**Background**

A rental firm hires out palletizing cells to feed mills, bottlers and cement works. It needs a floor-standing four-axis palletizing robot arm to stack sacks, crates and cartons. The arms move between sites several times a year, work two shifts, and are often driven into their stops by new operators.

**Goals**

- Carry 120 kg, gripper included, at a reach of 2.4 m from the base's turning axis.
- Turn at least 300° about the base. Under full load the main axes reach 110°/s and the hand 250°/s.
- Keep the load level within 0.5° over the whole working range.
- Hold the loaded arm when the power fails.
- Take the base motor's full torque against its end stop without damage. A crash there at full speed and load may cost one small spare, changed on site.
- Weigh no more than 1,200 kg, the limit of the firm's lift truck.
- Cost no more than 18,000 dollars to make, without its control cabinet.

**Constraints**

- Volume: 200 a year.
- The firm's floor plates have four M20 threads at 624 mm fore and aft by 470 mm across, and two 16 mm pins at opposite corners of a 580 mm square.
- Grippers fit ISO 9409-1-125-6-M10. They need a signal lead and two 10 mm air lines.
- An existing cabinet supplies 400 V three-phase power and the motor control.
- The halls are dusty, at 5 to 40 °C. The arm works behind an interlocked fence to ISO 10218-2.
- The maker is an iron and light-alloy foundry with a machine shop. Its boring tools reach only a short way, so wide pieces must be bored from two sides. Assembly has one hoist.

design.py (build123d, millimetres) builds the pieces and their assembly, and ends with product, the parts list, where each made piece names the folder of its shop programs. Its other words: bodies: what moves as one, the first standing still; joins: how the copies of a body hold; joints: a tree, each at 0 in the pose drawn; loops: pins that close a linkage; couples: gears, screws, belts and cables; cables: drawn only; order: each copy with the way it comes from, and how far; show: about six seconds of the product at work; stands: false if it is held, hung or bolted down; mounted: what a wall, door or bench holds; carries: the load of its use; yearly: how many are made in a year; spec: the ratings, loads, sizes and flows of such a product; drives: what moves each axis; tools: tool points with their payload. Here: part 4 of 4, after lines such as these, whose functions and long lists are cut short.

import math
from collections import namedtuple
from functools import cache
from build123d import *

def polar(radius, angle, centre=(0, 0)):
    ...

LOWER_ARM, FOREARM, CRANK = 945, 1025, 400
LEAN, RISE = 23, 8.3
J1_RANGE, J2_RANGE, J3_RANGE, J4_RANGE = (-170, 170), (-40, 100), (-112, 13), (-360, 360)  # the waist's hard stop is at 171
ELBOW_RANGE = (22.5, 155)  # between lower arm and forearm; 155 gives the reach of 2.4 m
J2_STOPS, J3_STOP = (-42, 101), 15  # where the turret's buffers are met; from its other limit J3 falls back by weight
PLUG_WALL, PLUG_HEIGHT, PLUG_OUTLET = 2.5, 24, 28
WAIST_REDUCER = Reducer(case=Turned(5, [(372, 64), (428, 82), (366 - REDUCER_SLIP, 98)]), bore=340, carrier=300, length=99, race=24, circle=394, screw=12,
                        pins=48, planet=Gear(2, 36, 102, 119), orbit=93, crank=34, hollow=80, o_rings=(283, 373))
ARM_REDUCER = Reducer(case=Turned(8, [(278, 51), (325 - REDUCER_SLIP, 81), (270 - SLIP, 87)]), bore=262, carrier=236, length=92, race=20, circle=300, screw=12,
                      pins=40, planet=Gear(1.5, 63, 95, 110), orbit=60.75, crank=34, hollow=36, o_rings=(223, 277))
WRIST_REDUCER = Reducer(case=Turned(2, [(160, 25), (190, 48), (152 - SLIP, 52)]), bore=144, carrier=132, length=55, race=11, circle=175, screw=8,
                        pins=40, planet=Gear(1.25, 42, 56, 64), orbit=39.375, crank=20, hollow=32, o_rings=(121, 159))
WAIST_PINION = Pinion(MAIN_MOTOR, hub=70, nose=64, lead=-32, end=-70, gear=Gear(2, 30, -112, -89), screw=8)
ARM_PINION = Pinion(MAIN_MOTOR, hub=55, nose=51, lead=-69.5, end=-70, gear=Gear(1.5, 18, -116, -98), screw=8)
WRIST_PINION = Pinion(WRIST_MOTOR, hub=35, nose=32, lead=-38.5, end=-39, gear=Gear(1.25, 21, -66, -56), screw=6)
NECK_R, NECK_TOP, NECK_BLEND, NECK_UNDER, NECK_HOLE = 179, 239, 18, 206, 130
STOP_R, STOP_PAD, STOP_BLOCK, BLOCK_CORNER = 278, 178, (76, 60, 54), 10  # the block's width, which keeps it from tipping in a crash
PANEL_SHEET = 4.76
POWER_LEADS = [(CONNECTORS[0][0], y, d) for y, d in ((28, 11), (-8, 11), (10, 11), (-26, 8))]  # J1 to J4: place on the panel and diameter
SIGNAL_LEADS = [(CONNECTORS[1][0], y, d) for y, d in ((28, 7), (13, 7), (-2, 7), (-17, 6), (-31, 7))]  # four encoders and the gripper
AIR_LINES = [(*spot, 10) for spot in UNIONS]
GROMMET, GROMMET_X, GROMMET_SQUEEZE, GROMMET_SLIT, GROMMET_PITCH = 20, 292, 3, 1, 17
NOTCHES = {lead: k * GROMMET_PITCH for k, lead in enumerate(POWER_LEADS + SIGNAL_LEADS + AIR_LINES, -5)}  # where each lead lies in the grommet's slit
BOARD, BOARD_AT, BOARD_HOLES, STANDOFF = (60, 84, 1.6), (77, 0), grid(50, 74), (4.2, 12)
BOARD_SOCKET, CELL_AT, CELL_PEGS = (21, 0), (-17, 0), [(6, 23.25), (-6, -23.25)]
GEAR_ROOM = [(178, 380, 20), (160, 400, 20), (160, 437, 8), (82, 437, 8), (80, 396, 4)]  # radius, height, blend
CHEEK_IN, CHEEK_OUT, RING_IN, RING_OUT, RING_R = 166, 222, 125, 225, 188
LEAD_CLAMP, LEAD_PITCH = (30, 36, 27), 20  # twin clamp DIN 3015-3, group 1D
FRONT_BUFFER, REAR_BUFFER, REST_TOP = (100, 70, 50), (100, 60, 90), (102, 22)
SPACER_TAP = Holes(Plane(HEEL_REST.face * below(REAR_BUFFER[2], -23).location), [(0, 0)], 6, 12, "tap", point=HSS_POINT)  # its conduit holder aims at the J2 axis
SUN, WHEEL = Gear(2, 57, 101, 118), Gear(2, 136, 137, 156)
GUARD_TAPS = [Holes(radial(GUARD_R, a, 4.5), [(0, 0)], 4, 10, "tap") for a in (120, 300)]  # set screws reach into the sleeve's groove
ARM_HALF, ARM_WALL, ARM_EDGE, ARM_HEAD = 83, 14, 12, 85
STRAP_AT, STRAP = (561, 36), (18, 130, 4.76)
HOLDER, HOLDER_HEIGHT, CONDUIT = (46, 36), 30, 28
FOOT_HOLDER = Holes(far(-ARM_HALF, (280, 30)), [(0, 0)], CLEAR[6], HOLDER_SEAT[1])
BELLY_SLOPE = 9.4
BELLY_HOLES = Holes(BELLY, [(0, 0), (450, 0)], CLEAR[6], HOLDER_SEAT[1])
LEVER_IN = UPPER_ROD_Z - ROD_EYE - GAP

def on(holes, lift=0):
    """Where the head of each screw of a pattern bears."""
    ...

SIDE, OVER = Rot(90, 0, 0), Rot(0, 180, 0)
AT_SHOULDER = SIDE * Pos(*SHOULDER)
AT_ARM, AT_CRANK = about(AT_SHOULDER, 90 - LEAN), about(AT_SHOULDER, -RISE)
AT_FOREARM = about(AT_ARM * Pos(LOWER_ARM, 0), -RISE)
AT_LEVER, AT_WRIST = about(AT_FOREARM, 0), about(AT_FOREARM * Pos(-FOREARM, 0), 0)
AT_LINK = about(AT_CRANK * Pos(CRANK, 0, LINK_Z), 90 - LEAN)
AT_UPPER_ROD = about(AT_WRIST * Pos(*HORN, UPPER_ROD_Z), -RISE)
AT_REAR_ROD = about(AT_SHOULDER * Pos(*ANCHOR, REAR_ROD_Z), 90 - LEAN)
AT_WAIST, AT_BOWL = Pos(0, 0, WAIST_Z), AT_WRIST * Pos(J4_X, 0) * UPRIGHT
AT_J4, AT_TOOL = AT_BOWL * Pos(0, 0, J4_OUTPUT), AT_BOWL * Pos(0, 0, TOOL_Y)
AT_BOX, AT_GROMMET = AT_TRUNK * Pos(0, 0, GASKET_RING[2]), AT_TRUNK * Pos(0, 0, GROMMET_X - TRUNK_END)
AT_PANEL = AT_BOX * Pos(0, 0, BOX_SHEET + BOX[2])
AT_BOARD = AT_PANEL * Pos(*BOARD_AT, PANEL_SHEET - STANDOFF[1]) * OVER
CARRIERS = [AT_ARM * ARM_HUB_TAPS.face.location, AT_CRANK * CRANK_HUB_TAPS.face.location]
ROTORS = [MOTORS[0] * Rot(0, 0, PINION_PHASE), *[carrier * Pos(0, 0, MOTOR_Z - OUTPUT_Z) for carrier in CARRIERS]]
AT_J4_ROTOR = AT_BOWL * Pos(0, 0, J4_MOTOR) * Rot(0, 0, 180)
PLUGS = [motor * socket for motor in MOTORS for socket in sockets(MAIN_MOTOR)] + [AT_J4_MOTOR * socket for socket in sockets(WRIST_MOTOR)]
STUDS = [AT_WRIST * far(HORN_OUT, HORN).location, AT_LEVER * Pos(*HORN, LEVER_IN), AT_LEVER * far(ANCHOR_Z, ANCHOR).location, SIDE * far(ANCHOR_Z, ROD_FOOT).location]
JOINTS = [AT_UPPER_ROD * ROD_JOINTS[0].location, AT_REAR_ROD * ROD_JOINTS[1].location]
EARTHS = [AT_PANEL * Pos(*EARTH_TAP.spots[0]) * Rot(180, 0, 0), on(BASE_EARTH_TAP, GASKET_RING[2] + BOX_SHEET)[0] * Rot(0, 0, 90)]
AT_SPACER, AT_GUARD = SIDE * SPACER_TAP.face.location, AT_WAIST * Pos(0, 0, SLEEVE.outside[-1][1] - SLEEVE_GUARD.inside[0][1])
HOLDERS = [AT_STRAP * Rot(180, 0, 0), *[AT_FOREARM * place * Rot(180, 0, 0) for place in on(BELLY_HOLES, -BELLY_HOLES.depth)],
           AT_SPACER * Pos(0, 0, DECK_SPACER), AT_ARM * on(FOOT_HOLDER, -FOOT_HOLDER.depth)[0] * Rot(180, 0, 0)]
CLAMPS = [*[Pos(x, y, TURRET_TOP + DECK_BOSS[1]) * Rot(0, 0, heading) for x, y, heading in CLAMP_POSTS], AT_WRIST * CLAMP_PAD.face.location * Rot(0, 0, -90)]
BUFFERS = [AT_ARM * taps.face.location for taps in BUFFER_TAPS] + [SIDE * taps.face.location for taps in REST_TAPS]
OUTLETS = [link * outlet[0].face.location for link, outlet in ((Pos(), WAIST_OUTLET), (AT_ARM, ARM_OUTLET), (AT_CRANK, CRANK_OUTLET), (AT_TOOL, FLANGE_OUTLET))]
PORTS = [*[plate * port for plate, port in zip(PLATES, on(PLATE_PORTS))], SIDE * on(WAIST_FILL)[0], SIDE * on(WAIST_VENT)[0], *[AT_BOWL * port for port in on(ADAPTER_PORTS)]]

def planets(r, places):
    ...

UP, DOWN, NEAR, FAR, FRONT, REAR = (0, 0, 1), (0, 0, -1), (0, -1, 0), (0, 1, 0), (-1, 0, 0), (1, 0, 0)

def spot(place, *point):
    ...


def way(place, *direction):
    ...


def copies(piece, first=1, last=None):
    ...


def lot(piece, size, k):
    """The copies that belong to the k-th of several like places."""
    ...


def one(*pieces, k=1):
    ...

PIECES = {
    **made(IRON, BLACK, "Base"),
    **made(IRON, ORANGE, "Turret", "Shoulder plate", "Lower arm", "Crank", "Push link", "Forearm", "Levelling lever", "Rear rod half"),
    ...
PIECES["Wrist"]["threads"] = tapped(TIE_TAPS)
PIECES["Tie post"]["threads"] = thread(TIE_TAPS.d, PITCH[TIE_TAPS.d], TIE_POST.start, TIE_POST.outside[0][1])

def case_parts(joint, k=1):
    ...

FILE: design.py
def carrier_parts(joint, k=1):
    return one(f"{joint} carrier", k=k) + lot(f"{joint} disc", 2, k)


def reducer_parts(joint, k=1):
    return case_parts(joint, k) + carrier_parts(joint, k) + lot(f"{joint} planet", 3, k)


def stator_parts(kind, k=1):
    return one(*[f"{kind} {part}" for part in ("motor", "stator", "brake", "encoder", "motor cover")], k=k)


GEARING = [("J1", "Waist", 1, WAIST_REDUCER, AT_WAIST, "base"), ("J2", "Arm", 1, ARM_REDUCER, CARRIERS[0], "lower arm"),
           ("J3", "Arm", 2, ARM_REDUCER, CARRIERS[1], "crank"), ("J4", "Wrist", 1, WRIST_REDUCER, AT_J4, "flange")]
LINK_PARTS = ("Link pin", "Link cap", "Pin shim", "Link tie cap", "Link tie screw")
ELBOW_PARTS = one("Elbow pin", "Elbow cap", "Elbow pin shim", "Lever trunnion", "Tie screw")
WRIST_PARTS = ["Wrist pin-1", "Wrist cap-1", "Pin shim-3", "Wrist tie cap-1", "Tie screw-2"]
BODIES = {
    "base": ["Base-1"],
    "turret": [*one("Turret", "Waist motor plate", "Waist input seal", "Waist case O-ring", "Sleeve seal", "Anchor stud", "Anchor stud screw", "Centre bearing outer"),
               *case_parts("Waist"), *copies("Waist screw", 1, 16), *copies("Motor plate screw", 1, 6), *copies("Main motor screw", 1, 12), *copies("Joint dowel", 2, 4),
               *[c for k in (1, 2, 3) for c in one("Servo plug", "Encoder plug", "Lead clamp", "Clamp screw", k=k)], *one("Stop pin", "Stop collar", "Stop screw"),
               *copies("Front buffer", 1, 2), *copies("Rear buffer", 1, 2), *copies("Buffer screw", 9, 16), *copies("Port washer", 1, 4),
               *[c for k in (1, 2, 3) for c in stator_parts("Main", k)], *copies("Shoulder screw", 1, 32), *copies("Port plug", 1, 4), *copies("Rod cone", 5, 6),
               *[c for k in (1, 2) for c in case_parts("Arm", k) + one("Arm case O-ring", "Shoulder plate", "Arm input seal", "Grease nipple", k=k)],
               *one("Rod cap", "Rod cap screw", "Rod shim", "Conduit holder", k=4), *one("Deck spacer", "Motor plate O-ring")],
    "lower arm": [*one("Lower arm", "Arm carrier O-ring", "Clamp strap", "Conduit holder", "Support bearing outer"), *carrier_parts("Arm"), *copies("Carrier screw", 1, 9),
                  "Joint dowel-5", "Grease plug-2", "Conduit holder-5", "Holder screw-3", *copies("Buffer", 1, 4), *copies("Buffer screw", 1, 8),
                  *copies("Strap screw", 1, 3), *copies("Elbow cup", 1, 2), *copies("Elbow seal", 1, 2)],
    "crank": [*one("Crank", "Support shaft", "Support bearing inner"), "Arm carrier O-ring-2", *carrier_parts("Arm", 2), *copies("Carrier screw", 10, 18),
              "Joint dowel-6", "Grease plug-3", *one(*LINK_PARTS), *copies("Link cap screw", 1, 12), *copies("Pivot cone", 1, 2), *copies("Pivot shim", 1, 2)],
    "push link": ["Push link-1", *copies("Pivot cup", 1, 4), *copies("Pivot seal", 1, 4)],
    "forearm": [*one("Forearm", "Lever cap", "Zero plate"), *ELBOW_PARTS, *one(*LINK_PARTS, k=2), "Grease plug-5",
                *copies("Link cap screw", 13, 24), *copies("Pivot cone", 3, 4), *copies("Lever cone", 1, 2), *copies("Pivot cup", 5, 6), *copies("Pivot seal", 5, 6),
                *copies("Pivot shim", 3, 4), *copies("Elbow shim", 1, 2), "Lever shim-1",
                *copies("Elbow cone", 1, 2), *copies("Elbow screw", 1, 16), *copies("Lever screw", 1, 6), *copies("Conduit holder", 2, 3), *copies("Holder screw", 1, 2),
                *copies("Zero screw", 1, 3)],
    "lever": ["Levelling lever-1", *copies("Lever cup", 1, 2), *copies("Lever seal", 1, 2), *copies("Rod stud", 2, 3), *copies("Rod cone", 3, 4), *copies("Rod cone", 7, 8),
              *copies("Rod shim", 2, 3), *[c for k in (2, 3, 6, 7) for c in one("Rod cap", "Rod cap screw", k=k)]],
    **{f"{rod.lower()} rod": [*copies(f"{rod} rod half", 1, 2), *lot("Rod dowel", 2, k), *[c for piece in ("Rod bolt", "Rod nut", "Rod cup", "Rod seal") for c in lot(piece, 4, k)]]
       for k, rod in ((1, "Upper"), (2, "Rear"))},
    "wrist": [*one("Wrist", "Wrist adapter", "Wrist case O-ring", "Wrist input seal", "Rod stud", "Rod cap", "Rod cap screw"), *one("Rod cap", "Rod cap screw", k=5),
              "Zero plate-2", *copies("Zero screw", 4, 6), *WRIST_PARTS, *copies("Wrist cap screw", 1, 24), *copies("Pivot cone", 5, 6), *copies("Rod cone", 1, 2),
              *copies("Tie post", 1, 2), *copies("Pivot shim", 5, 6), "Rod shim-1", *copies("Adapter screw", 1, 16), *copies("Wrist case screw", 1, 16), *case_parts("Wrist"),
              *stator_parts("Wrist"), *copies("Wrist motor screw", 1, 4), *one("Servo plug", "Encoder plug", "Clamp screw", k=4), *one("Wrist lead clamp", "Wrist dowel"),
              *copies("Port washer", 5, 6), *copies("Port plug", 5, 6)],
    "flange": [*one("Tool flange", "Flange O-ring", "Wrist carrier O-ring"), *carrier_parts("Wrist"), *copies("Flange screw", 1, 6), "Grease plug-4",
               *one("Wrist dowel", "Outlet O-ring", k=2)],
    "centre gear": one("Centre gear", "Centre wheel", "Wheel key", "Waist input bearing inner", "Centre bearing inner"),
    "J1 rotor": one("Main rotor", "Main key", "Waist pinion", "Waist pinion washer", "Waist pinion screw"),
    **{f"J{k + 1} rotor": one("Main rotor", "Main key", k=k + 1) + one("Arm pinion", "Arm pinion washer", "Arm pinion screw", k=k) for k in (1, 2)},
    "J4 rotor": one("Wrist rotor", "Wrist key", "Wrist pinion", "Wrist pinion washer", "Wrist pinion screw"),
    **{f"{axis} planet {n + 1}": [copy] for axis, joint, k, *_ in GEARING for n, copy in enumerate(lot(f"{joint} planet", 3, k))},
}


def hinge(name, parent, body, place, **more):
    return {"name": name, "type": "hinge", "on": parent, "moves": body, "at": spot(place, 0, 0, 0), "axis": way(place, 0, 0, 1), **more}


# The controller limits J2 and J3 together, to keep the elbow in ELBOW_RANGE and the wrist off floor and base; "after" sets the other axis once
HINGES = [
    hinge("J1", "base", "turret", AT_WAIST, range=J1_RANGE),
    hinge("J2", "turret", "lower arm", AT_SHOULDER, range=[a + LEAN for a in J2_RANGE], after={"J3": RISE + 90 + J2_RANGE[0] - ELBOW_RANGE[0]}),
    hinge("J3", "turret", "crank", AT_SHOULDER, range=[RISE - a for a in J3_RANGE[::-1]], after={"J2": LEAN + 50}),
    hinge("elbow", "lower arm", "forearm", AT_FOREARM),
    hinge("link pivot", "crank", "push link", AT_LINK),
    hinge("lever pivot", "forearm", "lever", AT_LEVER * Pos(0, 0, LEVER_IN)),
    hinge("rear rod pivot", "turret", "rear rod", AT_REAR_ROD),
    hinge("wrist pivot", "forearm", "wrist", AT_WRIST),
    hinge("upper rod pivot", "wrist", "upper rod", AT_UPPER_ROD),
    hinge("J4", "wrist", "flange", AT_J4, range=J4_RANGE),
    hinge("centre gear", "turret", "centre gear", Pos(0, 0, GEAR_ROOM[-1][1])),
    *[hinge(f"J{k + 1} rotor", "turret", f"J{k + 1} rotor", rotor) for k, rotor in enumerate(ROTORS)],
    hinge("J4 rotor", "wrist", "J4 rotor", AT_J4_ROTOR),
    *[hinge(f"{axis} planet {n + 1}", body, f"{axis} planet {n + 1}", place * Pos(0, 0, r.length / 2))
      for axis, _, _, r, carrier, body in GEARING for n, place in enumerate(planets(r, [carrier]))],
]


def ratio(r, sun):
    return 1 + r.pins * r.planet.teeth / sun.teeth


SENSE = {"J2": 1, "J3": -1, "J4": -1}
COUPLES = [
    *[{"follows": f"{axis} planet {n + 1}", "drive": axis, "ratio": SENSE[axis] * r.pins, "between": [copy, f"{joint} disc-{2 * k}"], "unit": True}
      for axis, joint, k, r, *_ in GEARING[1:] for n, copy in enumerate(lot(f"{joint} planet", 3, k))],
    # The waist's planets drive the case through the discs, as on the other axes; only their mesh with the centre gear is named
    *[{"follows": f"J1 planet {n}", "drive": "J1", "ratio": WAIST_REDUCER.pins, "between": [f"Waist planet-{n}", "Centre gear-1"], "planet": True} for n in (1, 2, 3)],
    {"follows": "centre gear", "drive": "J1", "ratio": -ratio(WAIST_REDUCER, SUN), "between": ["Centre gear-1", "Waist planet-1"], "planet": True},
    {"follows": "J1 rotor", "drive": "centre gear", "ratio": -WHEEL.teeth / WAIST_PINION.gear.teeth, "between": ["Waist pinion-1", "Centre wheel-1"]},
    {"follows": "J2 rotor", "drive": "J2", "ratio": -ratio(ARM_REDUCER, ARM_PINION.gear), "between": ["Arm pinion-1", "Arm planet-1"], "planet": True},
    {"follows": "J3 rotor", "drive": "J3", "ratio": ratio(ARM_REDUCER, ARM_PINION.gear), "between": ["Arm pinion-2", "Arm planet-4"], "planet": True},
    {"follows": "J4 rotor", "drive": "J4", "ratio": ratio(WRIST_REDUCER, WRIST_PINION.gear), "between": ["Wrist pinion-1", "Wrist planet-1"], "planet": True},
]


def put(names, side=None, travel=150):
    return {"put": [names] if isinstance(names, str) else names, **({"from": side, "travel": travel} if side else {})}


def group(name, side, travel, *steps):
    return [{"group": name, "steps": list(steps)}, put(f"@{name}", side, travel)]


def fit_bearings(kind, first, sides=(NEAR, FAR), then=("seal", "shim")):
    """Each bearing is packed with grease for life."""
    return [step for k, side in enumerate(sides, first) for step in (put(one(f"{kind} cup", f"{kind} cone", k=k), side, 50), *[put(f"{kind} {part}-{k}", side, 30) for part in then])]


def fit_motor(axis, kind, k, joint, n, rotor):
    """Seal, then the motor with its pinion, its screws and its plugs."""
    out, inward = way(rotor, 0, 0, 1), way(rotor, 0, 0, -1)
    return [put(f"{joint} input seal-{n}", out, 40),
            *group(f"J{axis} motor", out, 350, put(stator_parts(kind, k) + one(f"{kind} rotor", k=k)), put(f"{kind} key-{k}", way(rotor, 1, 0, 0), 20),
                   *[put(copy, inward, 80) for copy in one(f"{joint} pinion", f"{joint} pinion washer", f"{joint} pinion screw", k=n)]),
            put(lot(f"{kind} motor screw", 4, k), out, 350), put(one("Servo plug", "Encoder plug", k=axis), way(PLUGS[2 * axis - 1], 0, 0, 1), 20)]


def fit_reducer(k, side, *more):
    """Each O-ring sticks in its groove with grease."""
    inward = [-v for v in side]
    return [put(f"Joint dowel-{k + 2}", side, 100),
            *group(f"J{k + 1} reducer", side, 160, put(reducer_parts("Arm", k)), *more, put(f"Arm carrier O-ring-{k}", inward, 20), put(f"Arm case O-ring-{k}", side, 50))]


def fit_shoulder(k, side):
    return [put(lot("Carrier screw", 9, k), side, 170), put(f"Shoulder plate-{k}", side, 100), put(lot("Shoulder screw", 16, k), side),
            put(f"Grease nipple-{k}", side, 30), *plug_ports(k), *fit_motor(k + 1, "Main", k + 1, "Arm", k, ROTORS[k])]


def fit_buffers(first, names):
    return [put(parts, way(BUFFERS[k - 1], 0, 0, 1), 110) for k, name in enumerate(names, first) for parts in (name, lot("Buffer screw", 2, k))]


def plug_ports(*numbers):
    return [put(copy, way(PORTS[k - 1], 0, 0, 1), 30) for k in numbers for copy in one("Port washer", "Port plug", k=k)]


def plug_outlet(axis):
    return put(f"Grease plug-{axis}", way(OUTLETS[axis - 1], 0, 0, 1), 15)


def close_pivot(parts, screw, count, first):
    """The pin, each cap with its screws, and the tie screw."""
    pin, cap, pin_shim, tie_cap, tie_screw = parts
    return [put(pin, NEAR, 300), put(cap, NEAR, 70), put(lot(screw, count, first), NEAR, 50),
            put(pin_shim, FAR, 70), put(tie_cap, FAR, 70), put(lot(screw, count, first + 1), FAR, 50), put(tie_screw, FAR, 380)]


def fit_rod_cap(k, side, travel=35):
    return [*[put(f"Rod shim-{k}", side, 20)] * (k <= len(STUDS)), put(f"Rod cap-{k}", side, travel), put(f"Rod cap screw-{k}", side, travel + 15)]


def fit_rod(k, name):
    along, back = way(JOINTS[k - 1], 0, 0, 1), way(JOINTS[k - 1], 0, 0, -1)
    return group(f"{name} rod", FAR, 100, put(f"{name} rod half-1"), put(lot("Rod dowel", 2, k), along, 20), put(f"{name} rod half-2", along, 20),
                 put(lot("Rod bolt", 4, k), along, 50), put(lot("Rod nut", 4, k), back, 25), *fit_bearings("Rod", 4 * k - 3, (NEAR, FAR) * 2, ["seal"]))


# The base stands on an open stand, so that the neck's screws are reached from below.
# The finished loom is pulled in plug by plug, and the slit grommet is laid round it; it has no step
ORDER = [
    put("Base-1"), put(copies("Jack screw", 1, 4), UP, 60), put(one("Block dowel", "Joint dowel"), UP, 30), put("Stop block-1", UP), put(copies("Block screw", 1, 2), UP),
    put("Outlet O-ring-1", UP, 20), plug_outlet(1),
    *group("waist", UP, 150,
           put(reducer_parts("Waist") + one("Waist input bearing outer", "Waist input bearing inner")), put("Waist carrier O-ring-1", DOWN, 20), put("Waist case O-ring-1", UP, 60),
           *group("centre gear", UP, 150, put("Centre gear-1"), put("Wheel key-1", FRONT, 20), put("Centre wheel-1", UP, 50),
                  put(one("Centre bearing outer", "Centre bearing inner"), UP, 30)),
           put("Joint dowel-2", UP, 60), put("Turret-1", UP), put(copies("Waist screw", 1, 16), DOWN),
           *group("sleeve", DOWN, 250, put("Cable sleeve-1"), put("Sleeve O-ring-1", UP, 220)), put(copies("Sleeve screw", 1, 4), DOWN, 30), put("Sleeve seal-1", UP, 40),
           put("Sleeve guard-1", UP, 30), *[put(f"Guard screw-{k}", way(taps.face.location, 0, 0, 1), 15) for k, taps in enumerate(GUARD_TAPS, 1)],
           put("Stop pin-1", DOWN, 160), put("Stop screw-1", FAR, 50), put("Stop collar-1", DOWN, 130), *plug_ports(3, 4)),
    put(copies("Neck screw", 1, 12), DOWN, 280), put("Anchor stud-1", FAR, 50), put("Anchor stud screw-1", NEAR, 90),
    *[put(copy, way(AT_SPACER, 0, 0, 1), 30) for copy in ("Deck spacer-1", "Conduit holder-4")],
    *[{"put": [f"Lead clamp-{k}"], "path": [[0, 0, 10], [0, inward, 0], [0, 0, 450]]} for k, inward in ((2, -30), (3, 50))], put("Lead clamp-1", UP, 450), put(copies("Clamp screw", 1, 3), UP, 450),
    *fit_buffers(5, copies("Front buffer", 1, 2) + copies("Rear buffer", 1, 2)), *fit_reducer(1, FAR),
    {"group": "lower arm", "steps": [
        put("Lower arm-1"), *fit_bearings("Elbow", 1), put("Joint dowel-5", FAR, 30), plug_outlet(2), *fit_buffers(1, copies("Buffer", 1, 4)),
        {"put": ["Conduit holder-5"], "path": [[0, -10, 0], [200 * v for v in way(AT_ARM, 1, 0, 0)], [0, -160, 0]]}, put("Holder screw-3", FAR, 40),
        *group("clamp", FAR, 80, put("Clamp strap-1"), put("Conduit holder-1", NEAR, 20), put("Strap screw-1", FAR, 20)), put(copies("Strap screw", 2, 3), FAR, 30),
        *group("crank", NEAR, 120, put("Crank-1"), put("Support shaft-1", FAR, 90), put(one("Support bearing outer", "Support bearing inner"), FAR, 40), plug_outlet(3))]},
    {"put": ["@lower arm"], "path": [[0, -14, 0], [0, 0, 600]]},  # lowered between the cheeks, and pushed onto the J2 reducer
    *fit_shoulder(1, FAR), *fit_reducer(2, NEAR, put("Joint dowel-6", FAR, 30)), *fit_shoulder(2, NEAR),
    *group("push link", way(AT_LINK, 1, -1, 0), 200, put("Push link-1"), *fit_bearings("Pivot", 1, (NEAR, FAR) * 2)),
    *close_pivot(one(*LINK_PARTS), "Link cap screw", 6, 1),
    put("Motor plate O-ring-1", UP, 20), put("Waist motor plate-1", UP, 30), put(copies("Motor plate screw", 1, 6), UP, 50), *fit_motor(1, "Main", 1, "Waist", 1, ROTORS[0]),

    *group("forearm", way(AT_ARM, 1, 0, 0), 250,
           put("Forearm-1"), *fit_bearings("Pivot", 5),
           *[{"put": [f"Conduit holder-{k}"], "path": [[0, 0, 15], [to_elbow, 0, 0], [0, 0, -280]]} for k, to_elbow in ((2, 700), (3, 250))],
           put(copies("Holder screw", 1, 2), way(HOLDERS[1], 0, 0, -1), 40), put("Zero plate-1", NEAR, 20), put(copies("Zero screw", 1, 3), NEAR, 20)),
    *close_pivot(ELBOW_PARTS, "Elbow screw", 8, 1), put("Grease plug-5", NEAR, 20),
    *close_pivot(one(*LINK_PARTS, k=2), "Link cap screw", 6, 3),
    *group("wrist", FRONT, 200,
           put("Wrist-1"), put("Wrist dowel-1", DOWN, 30), put("Wrist adapter-1", DOWN, 80), put(copies("Adapter screw", 1, 16), DOWN, 40), *plug_ports(5, 6),
           put(copies("Tie post", 1, 2), UP), put("Wrist lead clamp-1", UP, 30), put("Clamp screw-4", UP, 50),
           *group("J4 reducer", DOWN, 60, put(reducer_parts("Wrist")), put("Wrist carrier O-ring-1", DOWN, 20), put("Wrist case O-ring-1", UP, 40)),
           put(copies("Wrist case screw", 1, 16), DOWN, 80),
           *group("flange", DOWN, 30, put("Tool flange-1"), put("Flange O-ring-1", UP, 20), put(one("Wrist dowel", "Outlet O-ring", k=2), UP, 30), plug_outlet(4)),
           put(copies("Flange screw", 1, 6), DOWN, 70), *fit_motor(4, "Wrist", 1, "Wrist", 1, AT_J4_ROTOR), put("Zero plate-2", NEAR, 20), put(copies("Zero screw", 4, 6), NEAR, 20),
           put("Rod stud-1", FAR, 50), *fit_rod_cap(5, NEAR)),
    *close_pivot(WRIST_PARTS, "Wrist cap screw", 12, 1),
    *fit_rod(1, "Upper"), *fit_rod_cap(1, FAR),
    *group("lever", FAR, 150, put("Levelling lever-1"), *fit_bearings("Lever", 1, then=["seal"]), put("Rod stud-2", NEAR, 50), *fit_rod_cap(6, FAR),
           put("Rod stud-3", FAR, 50), *fit_rod_cap(7, NEAR, 70)),
    put("Lever shim-1", FAR, 20), put("Lever cap-1", FAR, 30), put(copies("Lever screw", 1, 6), FAR, 40), *fit_rod_cap(2, NEAR),
    *fit_rod(2, "Rear"), *fit_rod_cap(3, FAR), *fit_rod_cap(4, FAR),
    put("Box gasket-1", REAR, 30), put(copies("Gasket ring", 1, 5), REAR, 30), put("Connector box-1", REAR), put(copies("Box post", 1, 4), REAR),
    put("Harness grommet-1", REAR, 200), *[put(copy, REAR) for copy in one("Earth lock washer", "Earth lug", "Earth screw", k=2)],
    put("Box gasket-2", REAR, 30),
    *group("panel", REAR, 150,
           put("Connector panel-1"), put(copies("Standoff", 1, 4), REAR, 20), put("Battery board-1", FRONT, 20), put(copies("Board screw", 1, 4), FRONT, 20),
           put(copies("Air union", 1, 2), REAR, 30), put(copies("Union nut", 1, 2), FRONT, 30), put("Earth screw-1", REAR, 20),
           *[put(copy, FRONT, 30) for copy in one("Earth lock washer", "Earth lug", "Earth nut")],
           put(one("Base connector", "Signal connector"), REAR, 30), put(copies("Connector screw", 1, 8), REAR, 12)),
    put(copies("Panel screw", 1, 4), REAR, 30),
]


# ---- Harness: each point of a way is a body, a place and the direction in which the cable passes it
def via(body, place, *points):
    return [[body, spot(place, *p[:3]), way(place, *p[3:])] for p in points]


def cable(d, finish, *stretches):
    return {"d": d, "finish": finish, "through": [point for stretch in stretches for point in stretch]}


def service_loop(x, y, to_x):
    """One turn in the connector box, whose 240 mm let the panel come off and be laid beside it."""
    side = math.copysign(1, y)
    return via("base", AT_PANEL, *[(x + (to_x - x) * k / 4, side * (LOOP_R * cos - LOOP_AT[0]), -LOOP_AT[1] - LOOP_R * sin, (to_x - x) / 200 * (0 < k < 4), -side * sin, -cos)
                                   for k, (cos, sin) in enumerate(polar(1, a) for a in range(0, 361, 90))])


def from_the_panel(lead, finish, lane, *onward):
    """A lead from its connector through the grommet, loosely round the drum and up the sleeve: 1.3 m between grips take the waist's twist, 130 degrees a metre."""
    x, y, d = lead
    coil = [(*polar(lane[1], heading + 90, at), z - lane[0], *polar(1, heading), 0) for *at, z, heading in COIL]
    return cable(d, finish, via("base", AT_PANEL, (x, y, PANEL_SHEET - 14, *DOWN)), service_loop(x, y, NOTCHES[lead]),
                 via("base", AT_GROMMET, (NOTCHES[lead], 0, GROMMET, *DOWN), (NOTCHES[lead], 0, 0, *DOWN)), via("base", Pos(), *coil, (*lane, NECK_UNDER, *UP)),
                 via("turret", Pos(), (*lane, SLEEVE_MOUTH, *UP)), *onward)


def clamped(body, k, side):
    """Through the left (side 1) or the right bore of a twin clamp."""
    return via(body, CLAMPS[k], *[(end * LEAD_CLAMP[0] / 2, side * LEAD_PITCH / 2, LEAD_CLAMP[2] / 2, 1, 0, 0) for end in (-1, 1)])


def into_plug(body, k):
    return via(body, PLUGS[k], (PLUG_OUTLET, 0, PLUG_HEIGHT, *FRONT))


def abreast(left, points):
    """A way on the turret, so far to the left of points (x, y, z, heading, climb)."""
    return via("turret", Pos(), *[(*polar(left, heading + 90, (x, y)), z, *polar(1, heading), climb) for x, y, z, heading, climb in points])


def to_shoulder(k, side):
    """Past the buffers' pedestals, through clamp and keyhole, and in a sleeve to the power (side 1) or the encoder plug of a shoulder motor."""
    to_clamp, to_keyhole, sleeved = SHOULDER_WAYS[k - 1]
    left = IN_SLEEVE[side]
    return abreast(left, to_clamp) + clamped("turret", k, side) + abreast(left, to_keyhole + sleeved) + into_plug("turret", 2 * k + (side < 0))


def along_the_arm(u, v):
    """The way of the conduit, or of a line that lies u and v off its middle: through the J2 axis, up the lower arm and over the elbow pin.
    The 480 mm between the holders on turret and arm hang free in the arm's foot and only bend, to R110 at the least; nothing holds them at the axis."""
    def lane(body, place, *points):
        return via(body, place, *[(*polar(u, heading + 90, (x, y)), z + v, *polar(1, heading), 0) for x, y, z, heading in points])

    holders = [(*spot(place, 0, 0, 0)[:2], 0, 180 + BELLY_SLOPE) for place in on(BELLY_HOLES, -BELLY_HOLES.depth - HOLDER_HEIGHT)[::-1]]
    deck = [(*spot(SPACER_TAP.face.location, x, 0, REAR_BUFFER[2]), 180 + J2_STOPS[0]) for x in (-62, HOLDER[1] / 2)]
    foot = [(*spot(FOOT_HOLDER.face.location, end * HOLDER[1] / 2, 0, -FOOT_HOLDER.depth - HOLDER_HEIGHT), 0) for end in (1, -1)]
    return (lane("turret", SIDE, (CONDUIT_LANE, SLEEVE_MOUTH, 0, 90), *deck)
            + lane("lower arm", AT_ARM, (6, 8, -16, 42), *foot, (418, 21, -50, 3), (*STRAP_AT, HOLDER_HEIGHT - ARM_HALF, 0), (680, 8, -42, -16), (830, -30, 0, -20), (LOWER_ARM, -92, 0, -12))
            + lane("forearm", AT_FOREARM, (20, 122, 0, 165), *holders, (-790, 20, 0, 192)))


def to_the_wrist(lead, finish, u, v, z, *onward):
    """A line that runs through the conduit, and leaves the forearm under its nose at z."""
    return from_the_panel(lead, finish, (CONDUIT_LANE - u, -v), along_the_arm(u, v)[1:], via("forearm", AT_FOREARM, (-935, -20, z, -1, -0.45, 0)), *onward)


def under_the_pivot(x, z, bow):
    """A bow to the far side, which pays out as the forearm dips and winds the lead round its nose."""
    return via("forearm", AT_FOREARM * Pos(-FOREARM, 0), (x + 48, -54, z, -1, -0.5, 0)) + via("wrist", AT_WRIST, (x, -74, bow + 36, 0, 0, -1), (-48, -88, bow, -1, -0.45, 0))


def round_the_motor(x, z, lift):
    """A gripper's line makes a free bow to the far side, which pays out as the forearm dips; its spare length then lies once round the wrist motor."""
    bow = via("wrist", AT_WRIST, (x + 48, -71, z, *FRONT), (x, -64, -52, 0, 0, -1), (x - 15, lift / 2 - 33, -87, -30, lift + 62, 0),
              (x - 30, lift - 2, -52, 0, 0, 1), (x - 30, lift - 2, 34, 0, 0, 1))
    return bow + via("wrist", AT_WRIST, (-150, lift + 2, 83, -1, 0.1, 0.1), (-280, lift + 11, 96, -1, 0.03, 0),
                     (-380, lift + 8, 10, 0, -0.15, -1), (-290, lift - 14, -78, 1, -0.15, 0), (-150, lift - 36, -80, 1, -0.15, 0))


SLEEVE_MOUTH, CONDUIT_LANE, LUG_END = 468, -18, (-18, 0, 3.7, -1, 0, 1.1)
LOOP_R, LOOP_AT = 38, (20, 64)  # its middle lies so far off the box's, and behind the panel
COIL = [(130, 110, 85, 135), (-60, 190, 70, 180), (-215, 90, 60, 270), (-115, 0, 60, 0)]  # x, y, z and heading of the bundle in the drum
SHOULDER_WAYS = [([(-54, 60, 515, 128, 0.1)], [(-185, 138, 514, 195, 0), (-264, 120, 506, 180, 0)],
                  [(-310, CHEEK_IN, 505, 90, 0), (-310, CHEEK_OUT, 503, 90, -0.1), (-396, 338, 480, 148, 0.1), (-447, 395, 542, 103, 1.5), (-406, 465, 648, 58, 0.8)]),
                 ([(-8, -80, 516, 270, 0.1)], [(-175, -146, 514, 165, 0), (-264, -120, 506, 180, 0)],
                  [(-310, -CHEEK_IN, 503, 270, 0), (-312, -CHEEK_OUT, 503, 270, 0), (-296, -320, 540, 283, 0.45), (-264, -460, 596, 278, 0.3)])]  # J2, J3
LEAD_SLEEVE, IN_SLEEVE = 22, {1: 3.5, -1: -5.5}
LEAD, AIR = "black rubber", "#3d9be8 plastic"
# Supply, all from the controller cabinet, which is left out. X1 and X2 are the base connectors.
#   Drives: 3 x 400 V from four servo amplifiers, 17.5 A (limited to 30 A) for J1 to J3 and 3.5 A (10.5 A) for J4, on X1's twelve 40 A contacts and 30 A plugs.
#   Brakes: 24 V DC from the cabinet's four brake relays, 1 A each, on eight of X1's 10 A contacts; without current they hold.
#   Encoders: 5 V DC, 0.15 A each, and an RS-485 pair from each amplifier, on X2; with protectors and gripper they take 34 of its 72 contacts.
#   Encoder back-up: 3.6 V, under 1 mA, from the fused cell on the battery board, spliced into the encoder cables at X2.
#   Gripper: 24 V DC, 2 A, and eight signals from the cabinet's I/O, on X2; air at 6 bar by the two unions.
#   Earth: X1's PE contacts to the earth screws of the panel and of box and base, and a PE core in each motor cable, which earths turret and wrist.
#   The stop buttons, on the cabinet and the pendant, cut the amplifiers' torque and the brake supply. The arm has no fan.
#   The arm has no guards of its own: it works behind an interlocked fence (ISO 10218-2), whose gate is in the same stop circuit.
# Each motor has one power cable (U, V, W, PE and the brake pair: 4 x 2.5 + 2 x 0.75 mm2; for J4, 4 x 0.75 + 2 x 0.5 mm2)
# and one encoder cable (4 x 2 x 0.25 mm2, with the pair of its thermal protector).
CABLES = [
    from_the_panel(POWER_LEADS[0], LEAD, (0, 17), clamped("turret", 0, 1),
                   via("turret", Pos(), (4, 153, 506, 1, 0.45, -0.15), (72, 203, 510, 1, 0.15, 0.4), (116, 203, 600, *UP)), into_plug("turret", 0)),  # J1 power, brake
    from_the_panel(SIGNAL_LEADS[0], LEAD, (10, 12), clamped("turret", 0, -1),
                   via("turret", Pos(), (10, 144, 514, 1, 0.7, -0.15), (85, 216, 505, 1, 0, 0.2), (164, 203, 620, *UP)), into_plug("turret", 1)),  # J1 encoder
    from_the_panel(POWER_LEADS[1], LEAD, (-14, 23), to_shoulder(1, 1)),  # J2 power, brake
    from_the_panel(SIGNAL_LEADS[1], LEAD, (-6, 29), to_shoulder(1, -1)),  # J2 encoder
    from_the_panel(POWER_LEADS[2], LEAD, (-3, -27), to_shoulder(2, 1)),  # J3 power, brake
    from_the_panel(SIGNAL_LEADS[2], LEAD, (-14, -22), to_shoulder(2, -1)),  # J3 encoder
    cable(CONDUIT, "black plastic", along_the_arm(0, 0)),
    to_the_wrist(POWER_LEADS[3], LEAD, -6, -6, -12, under_the_pivot(-20, -12, -88), via("wrist", AT_WRIST, (-75, -100, -56, 0, 0, 1)), clamped("wrist", 3, 1),
                 via("wrist", AT_WRIST, (-104, -104, 93, *FRONT), (-133, -108, 64, 0, 0, -1), (-126, -106, 20, 0, 0.1, -1)), into_plug("wrist", 6)),  # J4 power, brake
    to_the_wrist(SIGNAL_LEADS[3], LEAD, 1, -9, -26, under_the_pivot(-9, -26, -99), via("wrist", AT_WRIST, (-95, -100, -56, 0, 0, 1)), clamped("wrist", 3, -1),
                 via("wrist", AT_WRIST, (-115, -94, 85, -1, 0.3, 0), (-135, -87, 63, 0, 0, -1)), into_plug("wrist", 7)),  # J4 encoder
    to_the_wrist(SIGNAL_LEADS[4], LEAD, 7, -5, 5, round_the_motor(-46, 5, -8.5)[:-3],
                 via("wrist", AT_WRIST, (-405, -4, 20, 0, -0.2, -1), (-300, -55, -75, 1, -0.5, -0.2))),  # gripper signals
    to_the_wrist(AIR_LINES[0], AIR, -5.5, 5, 18, round_the_motor(-57, 18, 10), via("wrist", AT_WRIST, (-100, -30, -20, 0, 0, 1), (-136, -29, 85, -1, 0, 0.8))),
    to_the_wrist(AIR_LINES[1], AIR, 5.5, 5, 30, round_the_motor(-69, 30, 0),
                 via("wrist", AT_WRIST, (-95, -58, -10, 0, -0.3, 1), (-175, -80, 104, -1, 0.25, 0.25), (-258, -33, 128, -1, 0.72, 0), (-372, 63, 122, -1, 0.85, 0))),
    *[cable(LEAD_SLEEVE, "black plastic", abreast(0, sleeved)) for *_, sleeved in SHOULDER_WAYS],
    cable(5, LEAD, via("base", AT_BOARD, (*BOARD_SOCKET, BOARD[2], *UP)), via("base", AT_PANEL, (24, -18, -45, *FRONT), (-12, -18, PANEL_SHEET - 14, *UP))),  # encoder back-up, 4 pairs
    cable(4, "green plastic", via("base", EARTHS[0], LUG_END), via("base", AT_PANEL, (-45, -46, -32, *FRONT), (-76, -37, PANEL_SHEET - 14, *UP))),  # earth of the panel, 6 mm2
    cable(4, "green plastic", via("base", AT_PANEL, (-92, -37, PANEL_SHEET - 14, *DOWN)), service_loop(-96, -37, -110)[:-1],
          via("base", EARTHS[1], (*LUG_END[:3], 1, 0, -1.1))),  # earth of box and base, 6 mm2
]

product = {
    "name": "Four-axis palletizing robot, 120 kg, 2.4 m reach",
    "yearly": 200,
    "pieces": PIECES,
    "bodies": BODIES,
    "joins": [*[[copy, "Base-1", "press"] for copy in one("Harness grommet", "Block dowel")], ["Support shaft-1", "Crank-1", "press"], ["Sleeve seal-1", "Turret-1", "press"],
              ["Waist input seal-1", "Waist motor plate-1", "press"], ["Wrist input seal-1", "Wrist adapter-1", "press"], ["Anchor stud-1", "Turret-1", "press"],
              ["Support bearing inner-1", "Support shaft-1", "press"], ["Waist input bearing outer-1", "Waist carrier-1", "press"],
              ["Wrist dowel-1", "Wrist-1", "press"], ["Wrist dowel-2", "Tool flange-1", "press"], ["Stop collar-1", "Stop pin-1", "press"],
              *[[f"Joint dowel-{k}", copy, "press"] for k, copy in enumerate(one("Base", "Waist case", "Turret", "Turret", "Lower arm") + ["Arm carrier-2"], 1)],
              *[[copy, "Centre gear-1", "press"] for copy in one("Centre bearing inner", "Centre wheel")],
              *[[f"Arm input seal-{k}", f"Shoulder plate-{k}", "press"] for k in (1, 2)],
              *[[copy, half, "press"] for k, half in enumerate(one("Upper rod half", "Rear rod half"), 1) for copy in lot("Rod dowel", 2, k)],
              *[[copy, "Connector panel-1", "press"] for copy in copies("Standoff", 1, 4)],
              *[[copy, housing, "press"] for kind, housings in (("Elbow", one("Lower arm")), ("Lever", one("Levelling lever")), ("Pivot", one("Push link", "Push link", "Forearm")),
                                                                ("Rod", copies("Upper rod half", 1, 2) + copies("Rear rod half", 1, 2)))
                for k, housing in enumerate(housings, 1) for part in ("cup", "seal") for copy in lot(f"{kind} {part}", 2, k)]],
    "joints": HINGES,
    "loops": [{"between": ["push link", "forearm"], "at": spot(AT_LINK, LOWER_ARM, 0), "axis": NEAR},
              {"between": ["rear rod", "lever"], "at": spot(AT_REAR_ROD, LOWER_ARM, 0), "axis": NEAR},
              {"between": ["upper rod", "lever"], "at": spot(AT_UPPER_ROD, FOREARM, 0), "axis": NEAR}],
    "couples": COUPLES,
    # Rated torque is the lesser of the reducer's and the motor's times the ratio at 80 %. The main motors give it to 1500 rpm and run to 3000, the wrist motor to 4000.
    # Peak is at the amplifiers' current limit. Within ELBOW_RANGE, weight and payload ask 3090 N m of J2 and 1640 N m of J3 at the most.
    # Ramps draw on the peak; with full load at long reach the controller slows J2, to keep the cycle's RMS torque under the rated.
    "drives": [*[{"joint": f"J{k}", "by": one("Main stator", "Main rotor", k=k), "rated": 3100, "peak": 6750, "speed": 125, "brake": True} for k in (1, 2, 3)],
               {"joint": "J4", "by": one("Wrist stator", "Wrist rotor"), "rated": 310, "peak": 930, "speed": 295, "brake": True}],
    "tools": [{"on": "Tool flange-1", "at": spot(AT_TOOL, 0, 0, 0), "payload_kg": 120}],
    "carries": [{"on": ["Tool flange-1"], "newtons": 1180}],
    "cables": CABLES,
    "order": ORDER,
    "show": [{"move": {"J1": -60, "J2": 50, "J3": 40, "J4": 60}, "seconds": 1.2}, {"move": {"J2": 30, "J3": 12}, "seconds": 0.7},
             {"move": {"J1": 115, "J4": -205}, "seconds": 2.2}, {"move": {"J2": 85, "J3": 52}, "seconds": 1},
             {"move": {"J1": 0, "J2": 0, "J3": 0, "J4": 0}, "seconds": 1.5}],
    "stands": False,
    "mounted": ["Base-1"],
    "spec": {"grams": 1000000, "volts": 400, "mates": [["Tool flange-1", "PCD 125"]],
             "loads": [{"on": "Stop pin-1", "newtons": 24300, "way": FAR, "at": [-STOP_R, 0, 217]}]},  # J1's peak torque against the hard stop
}
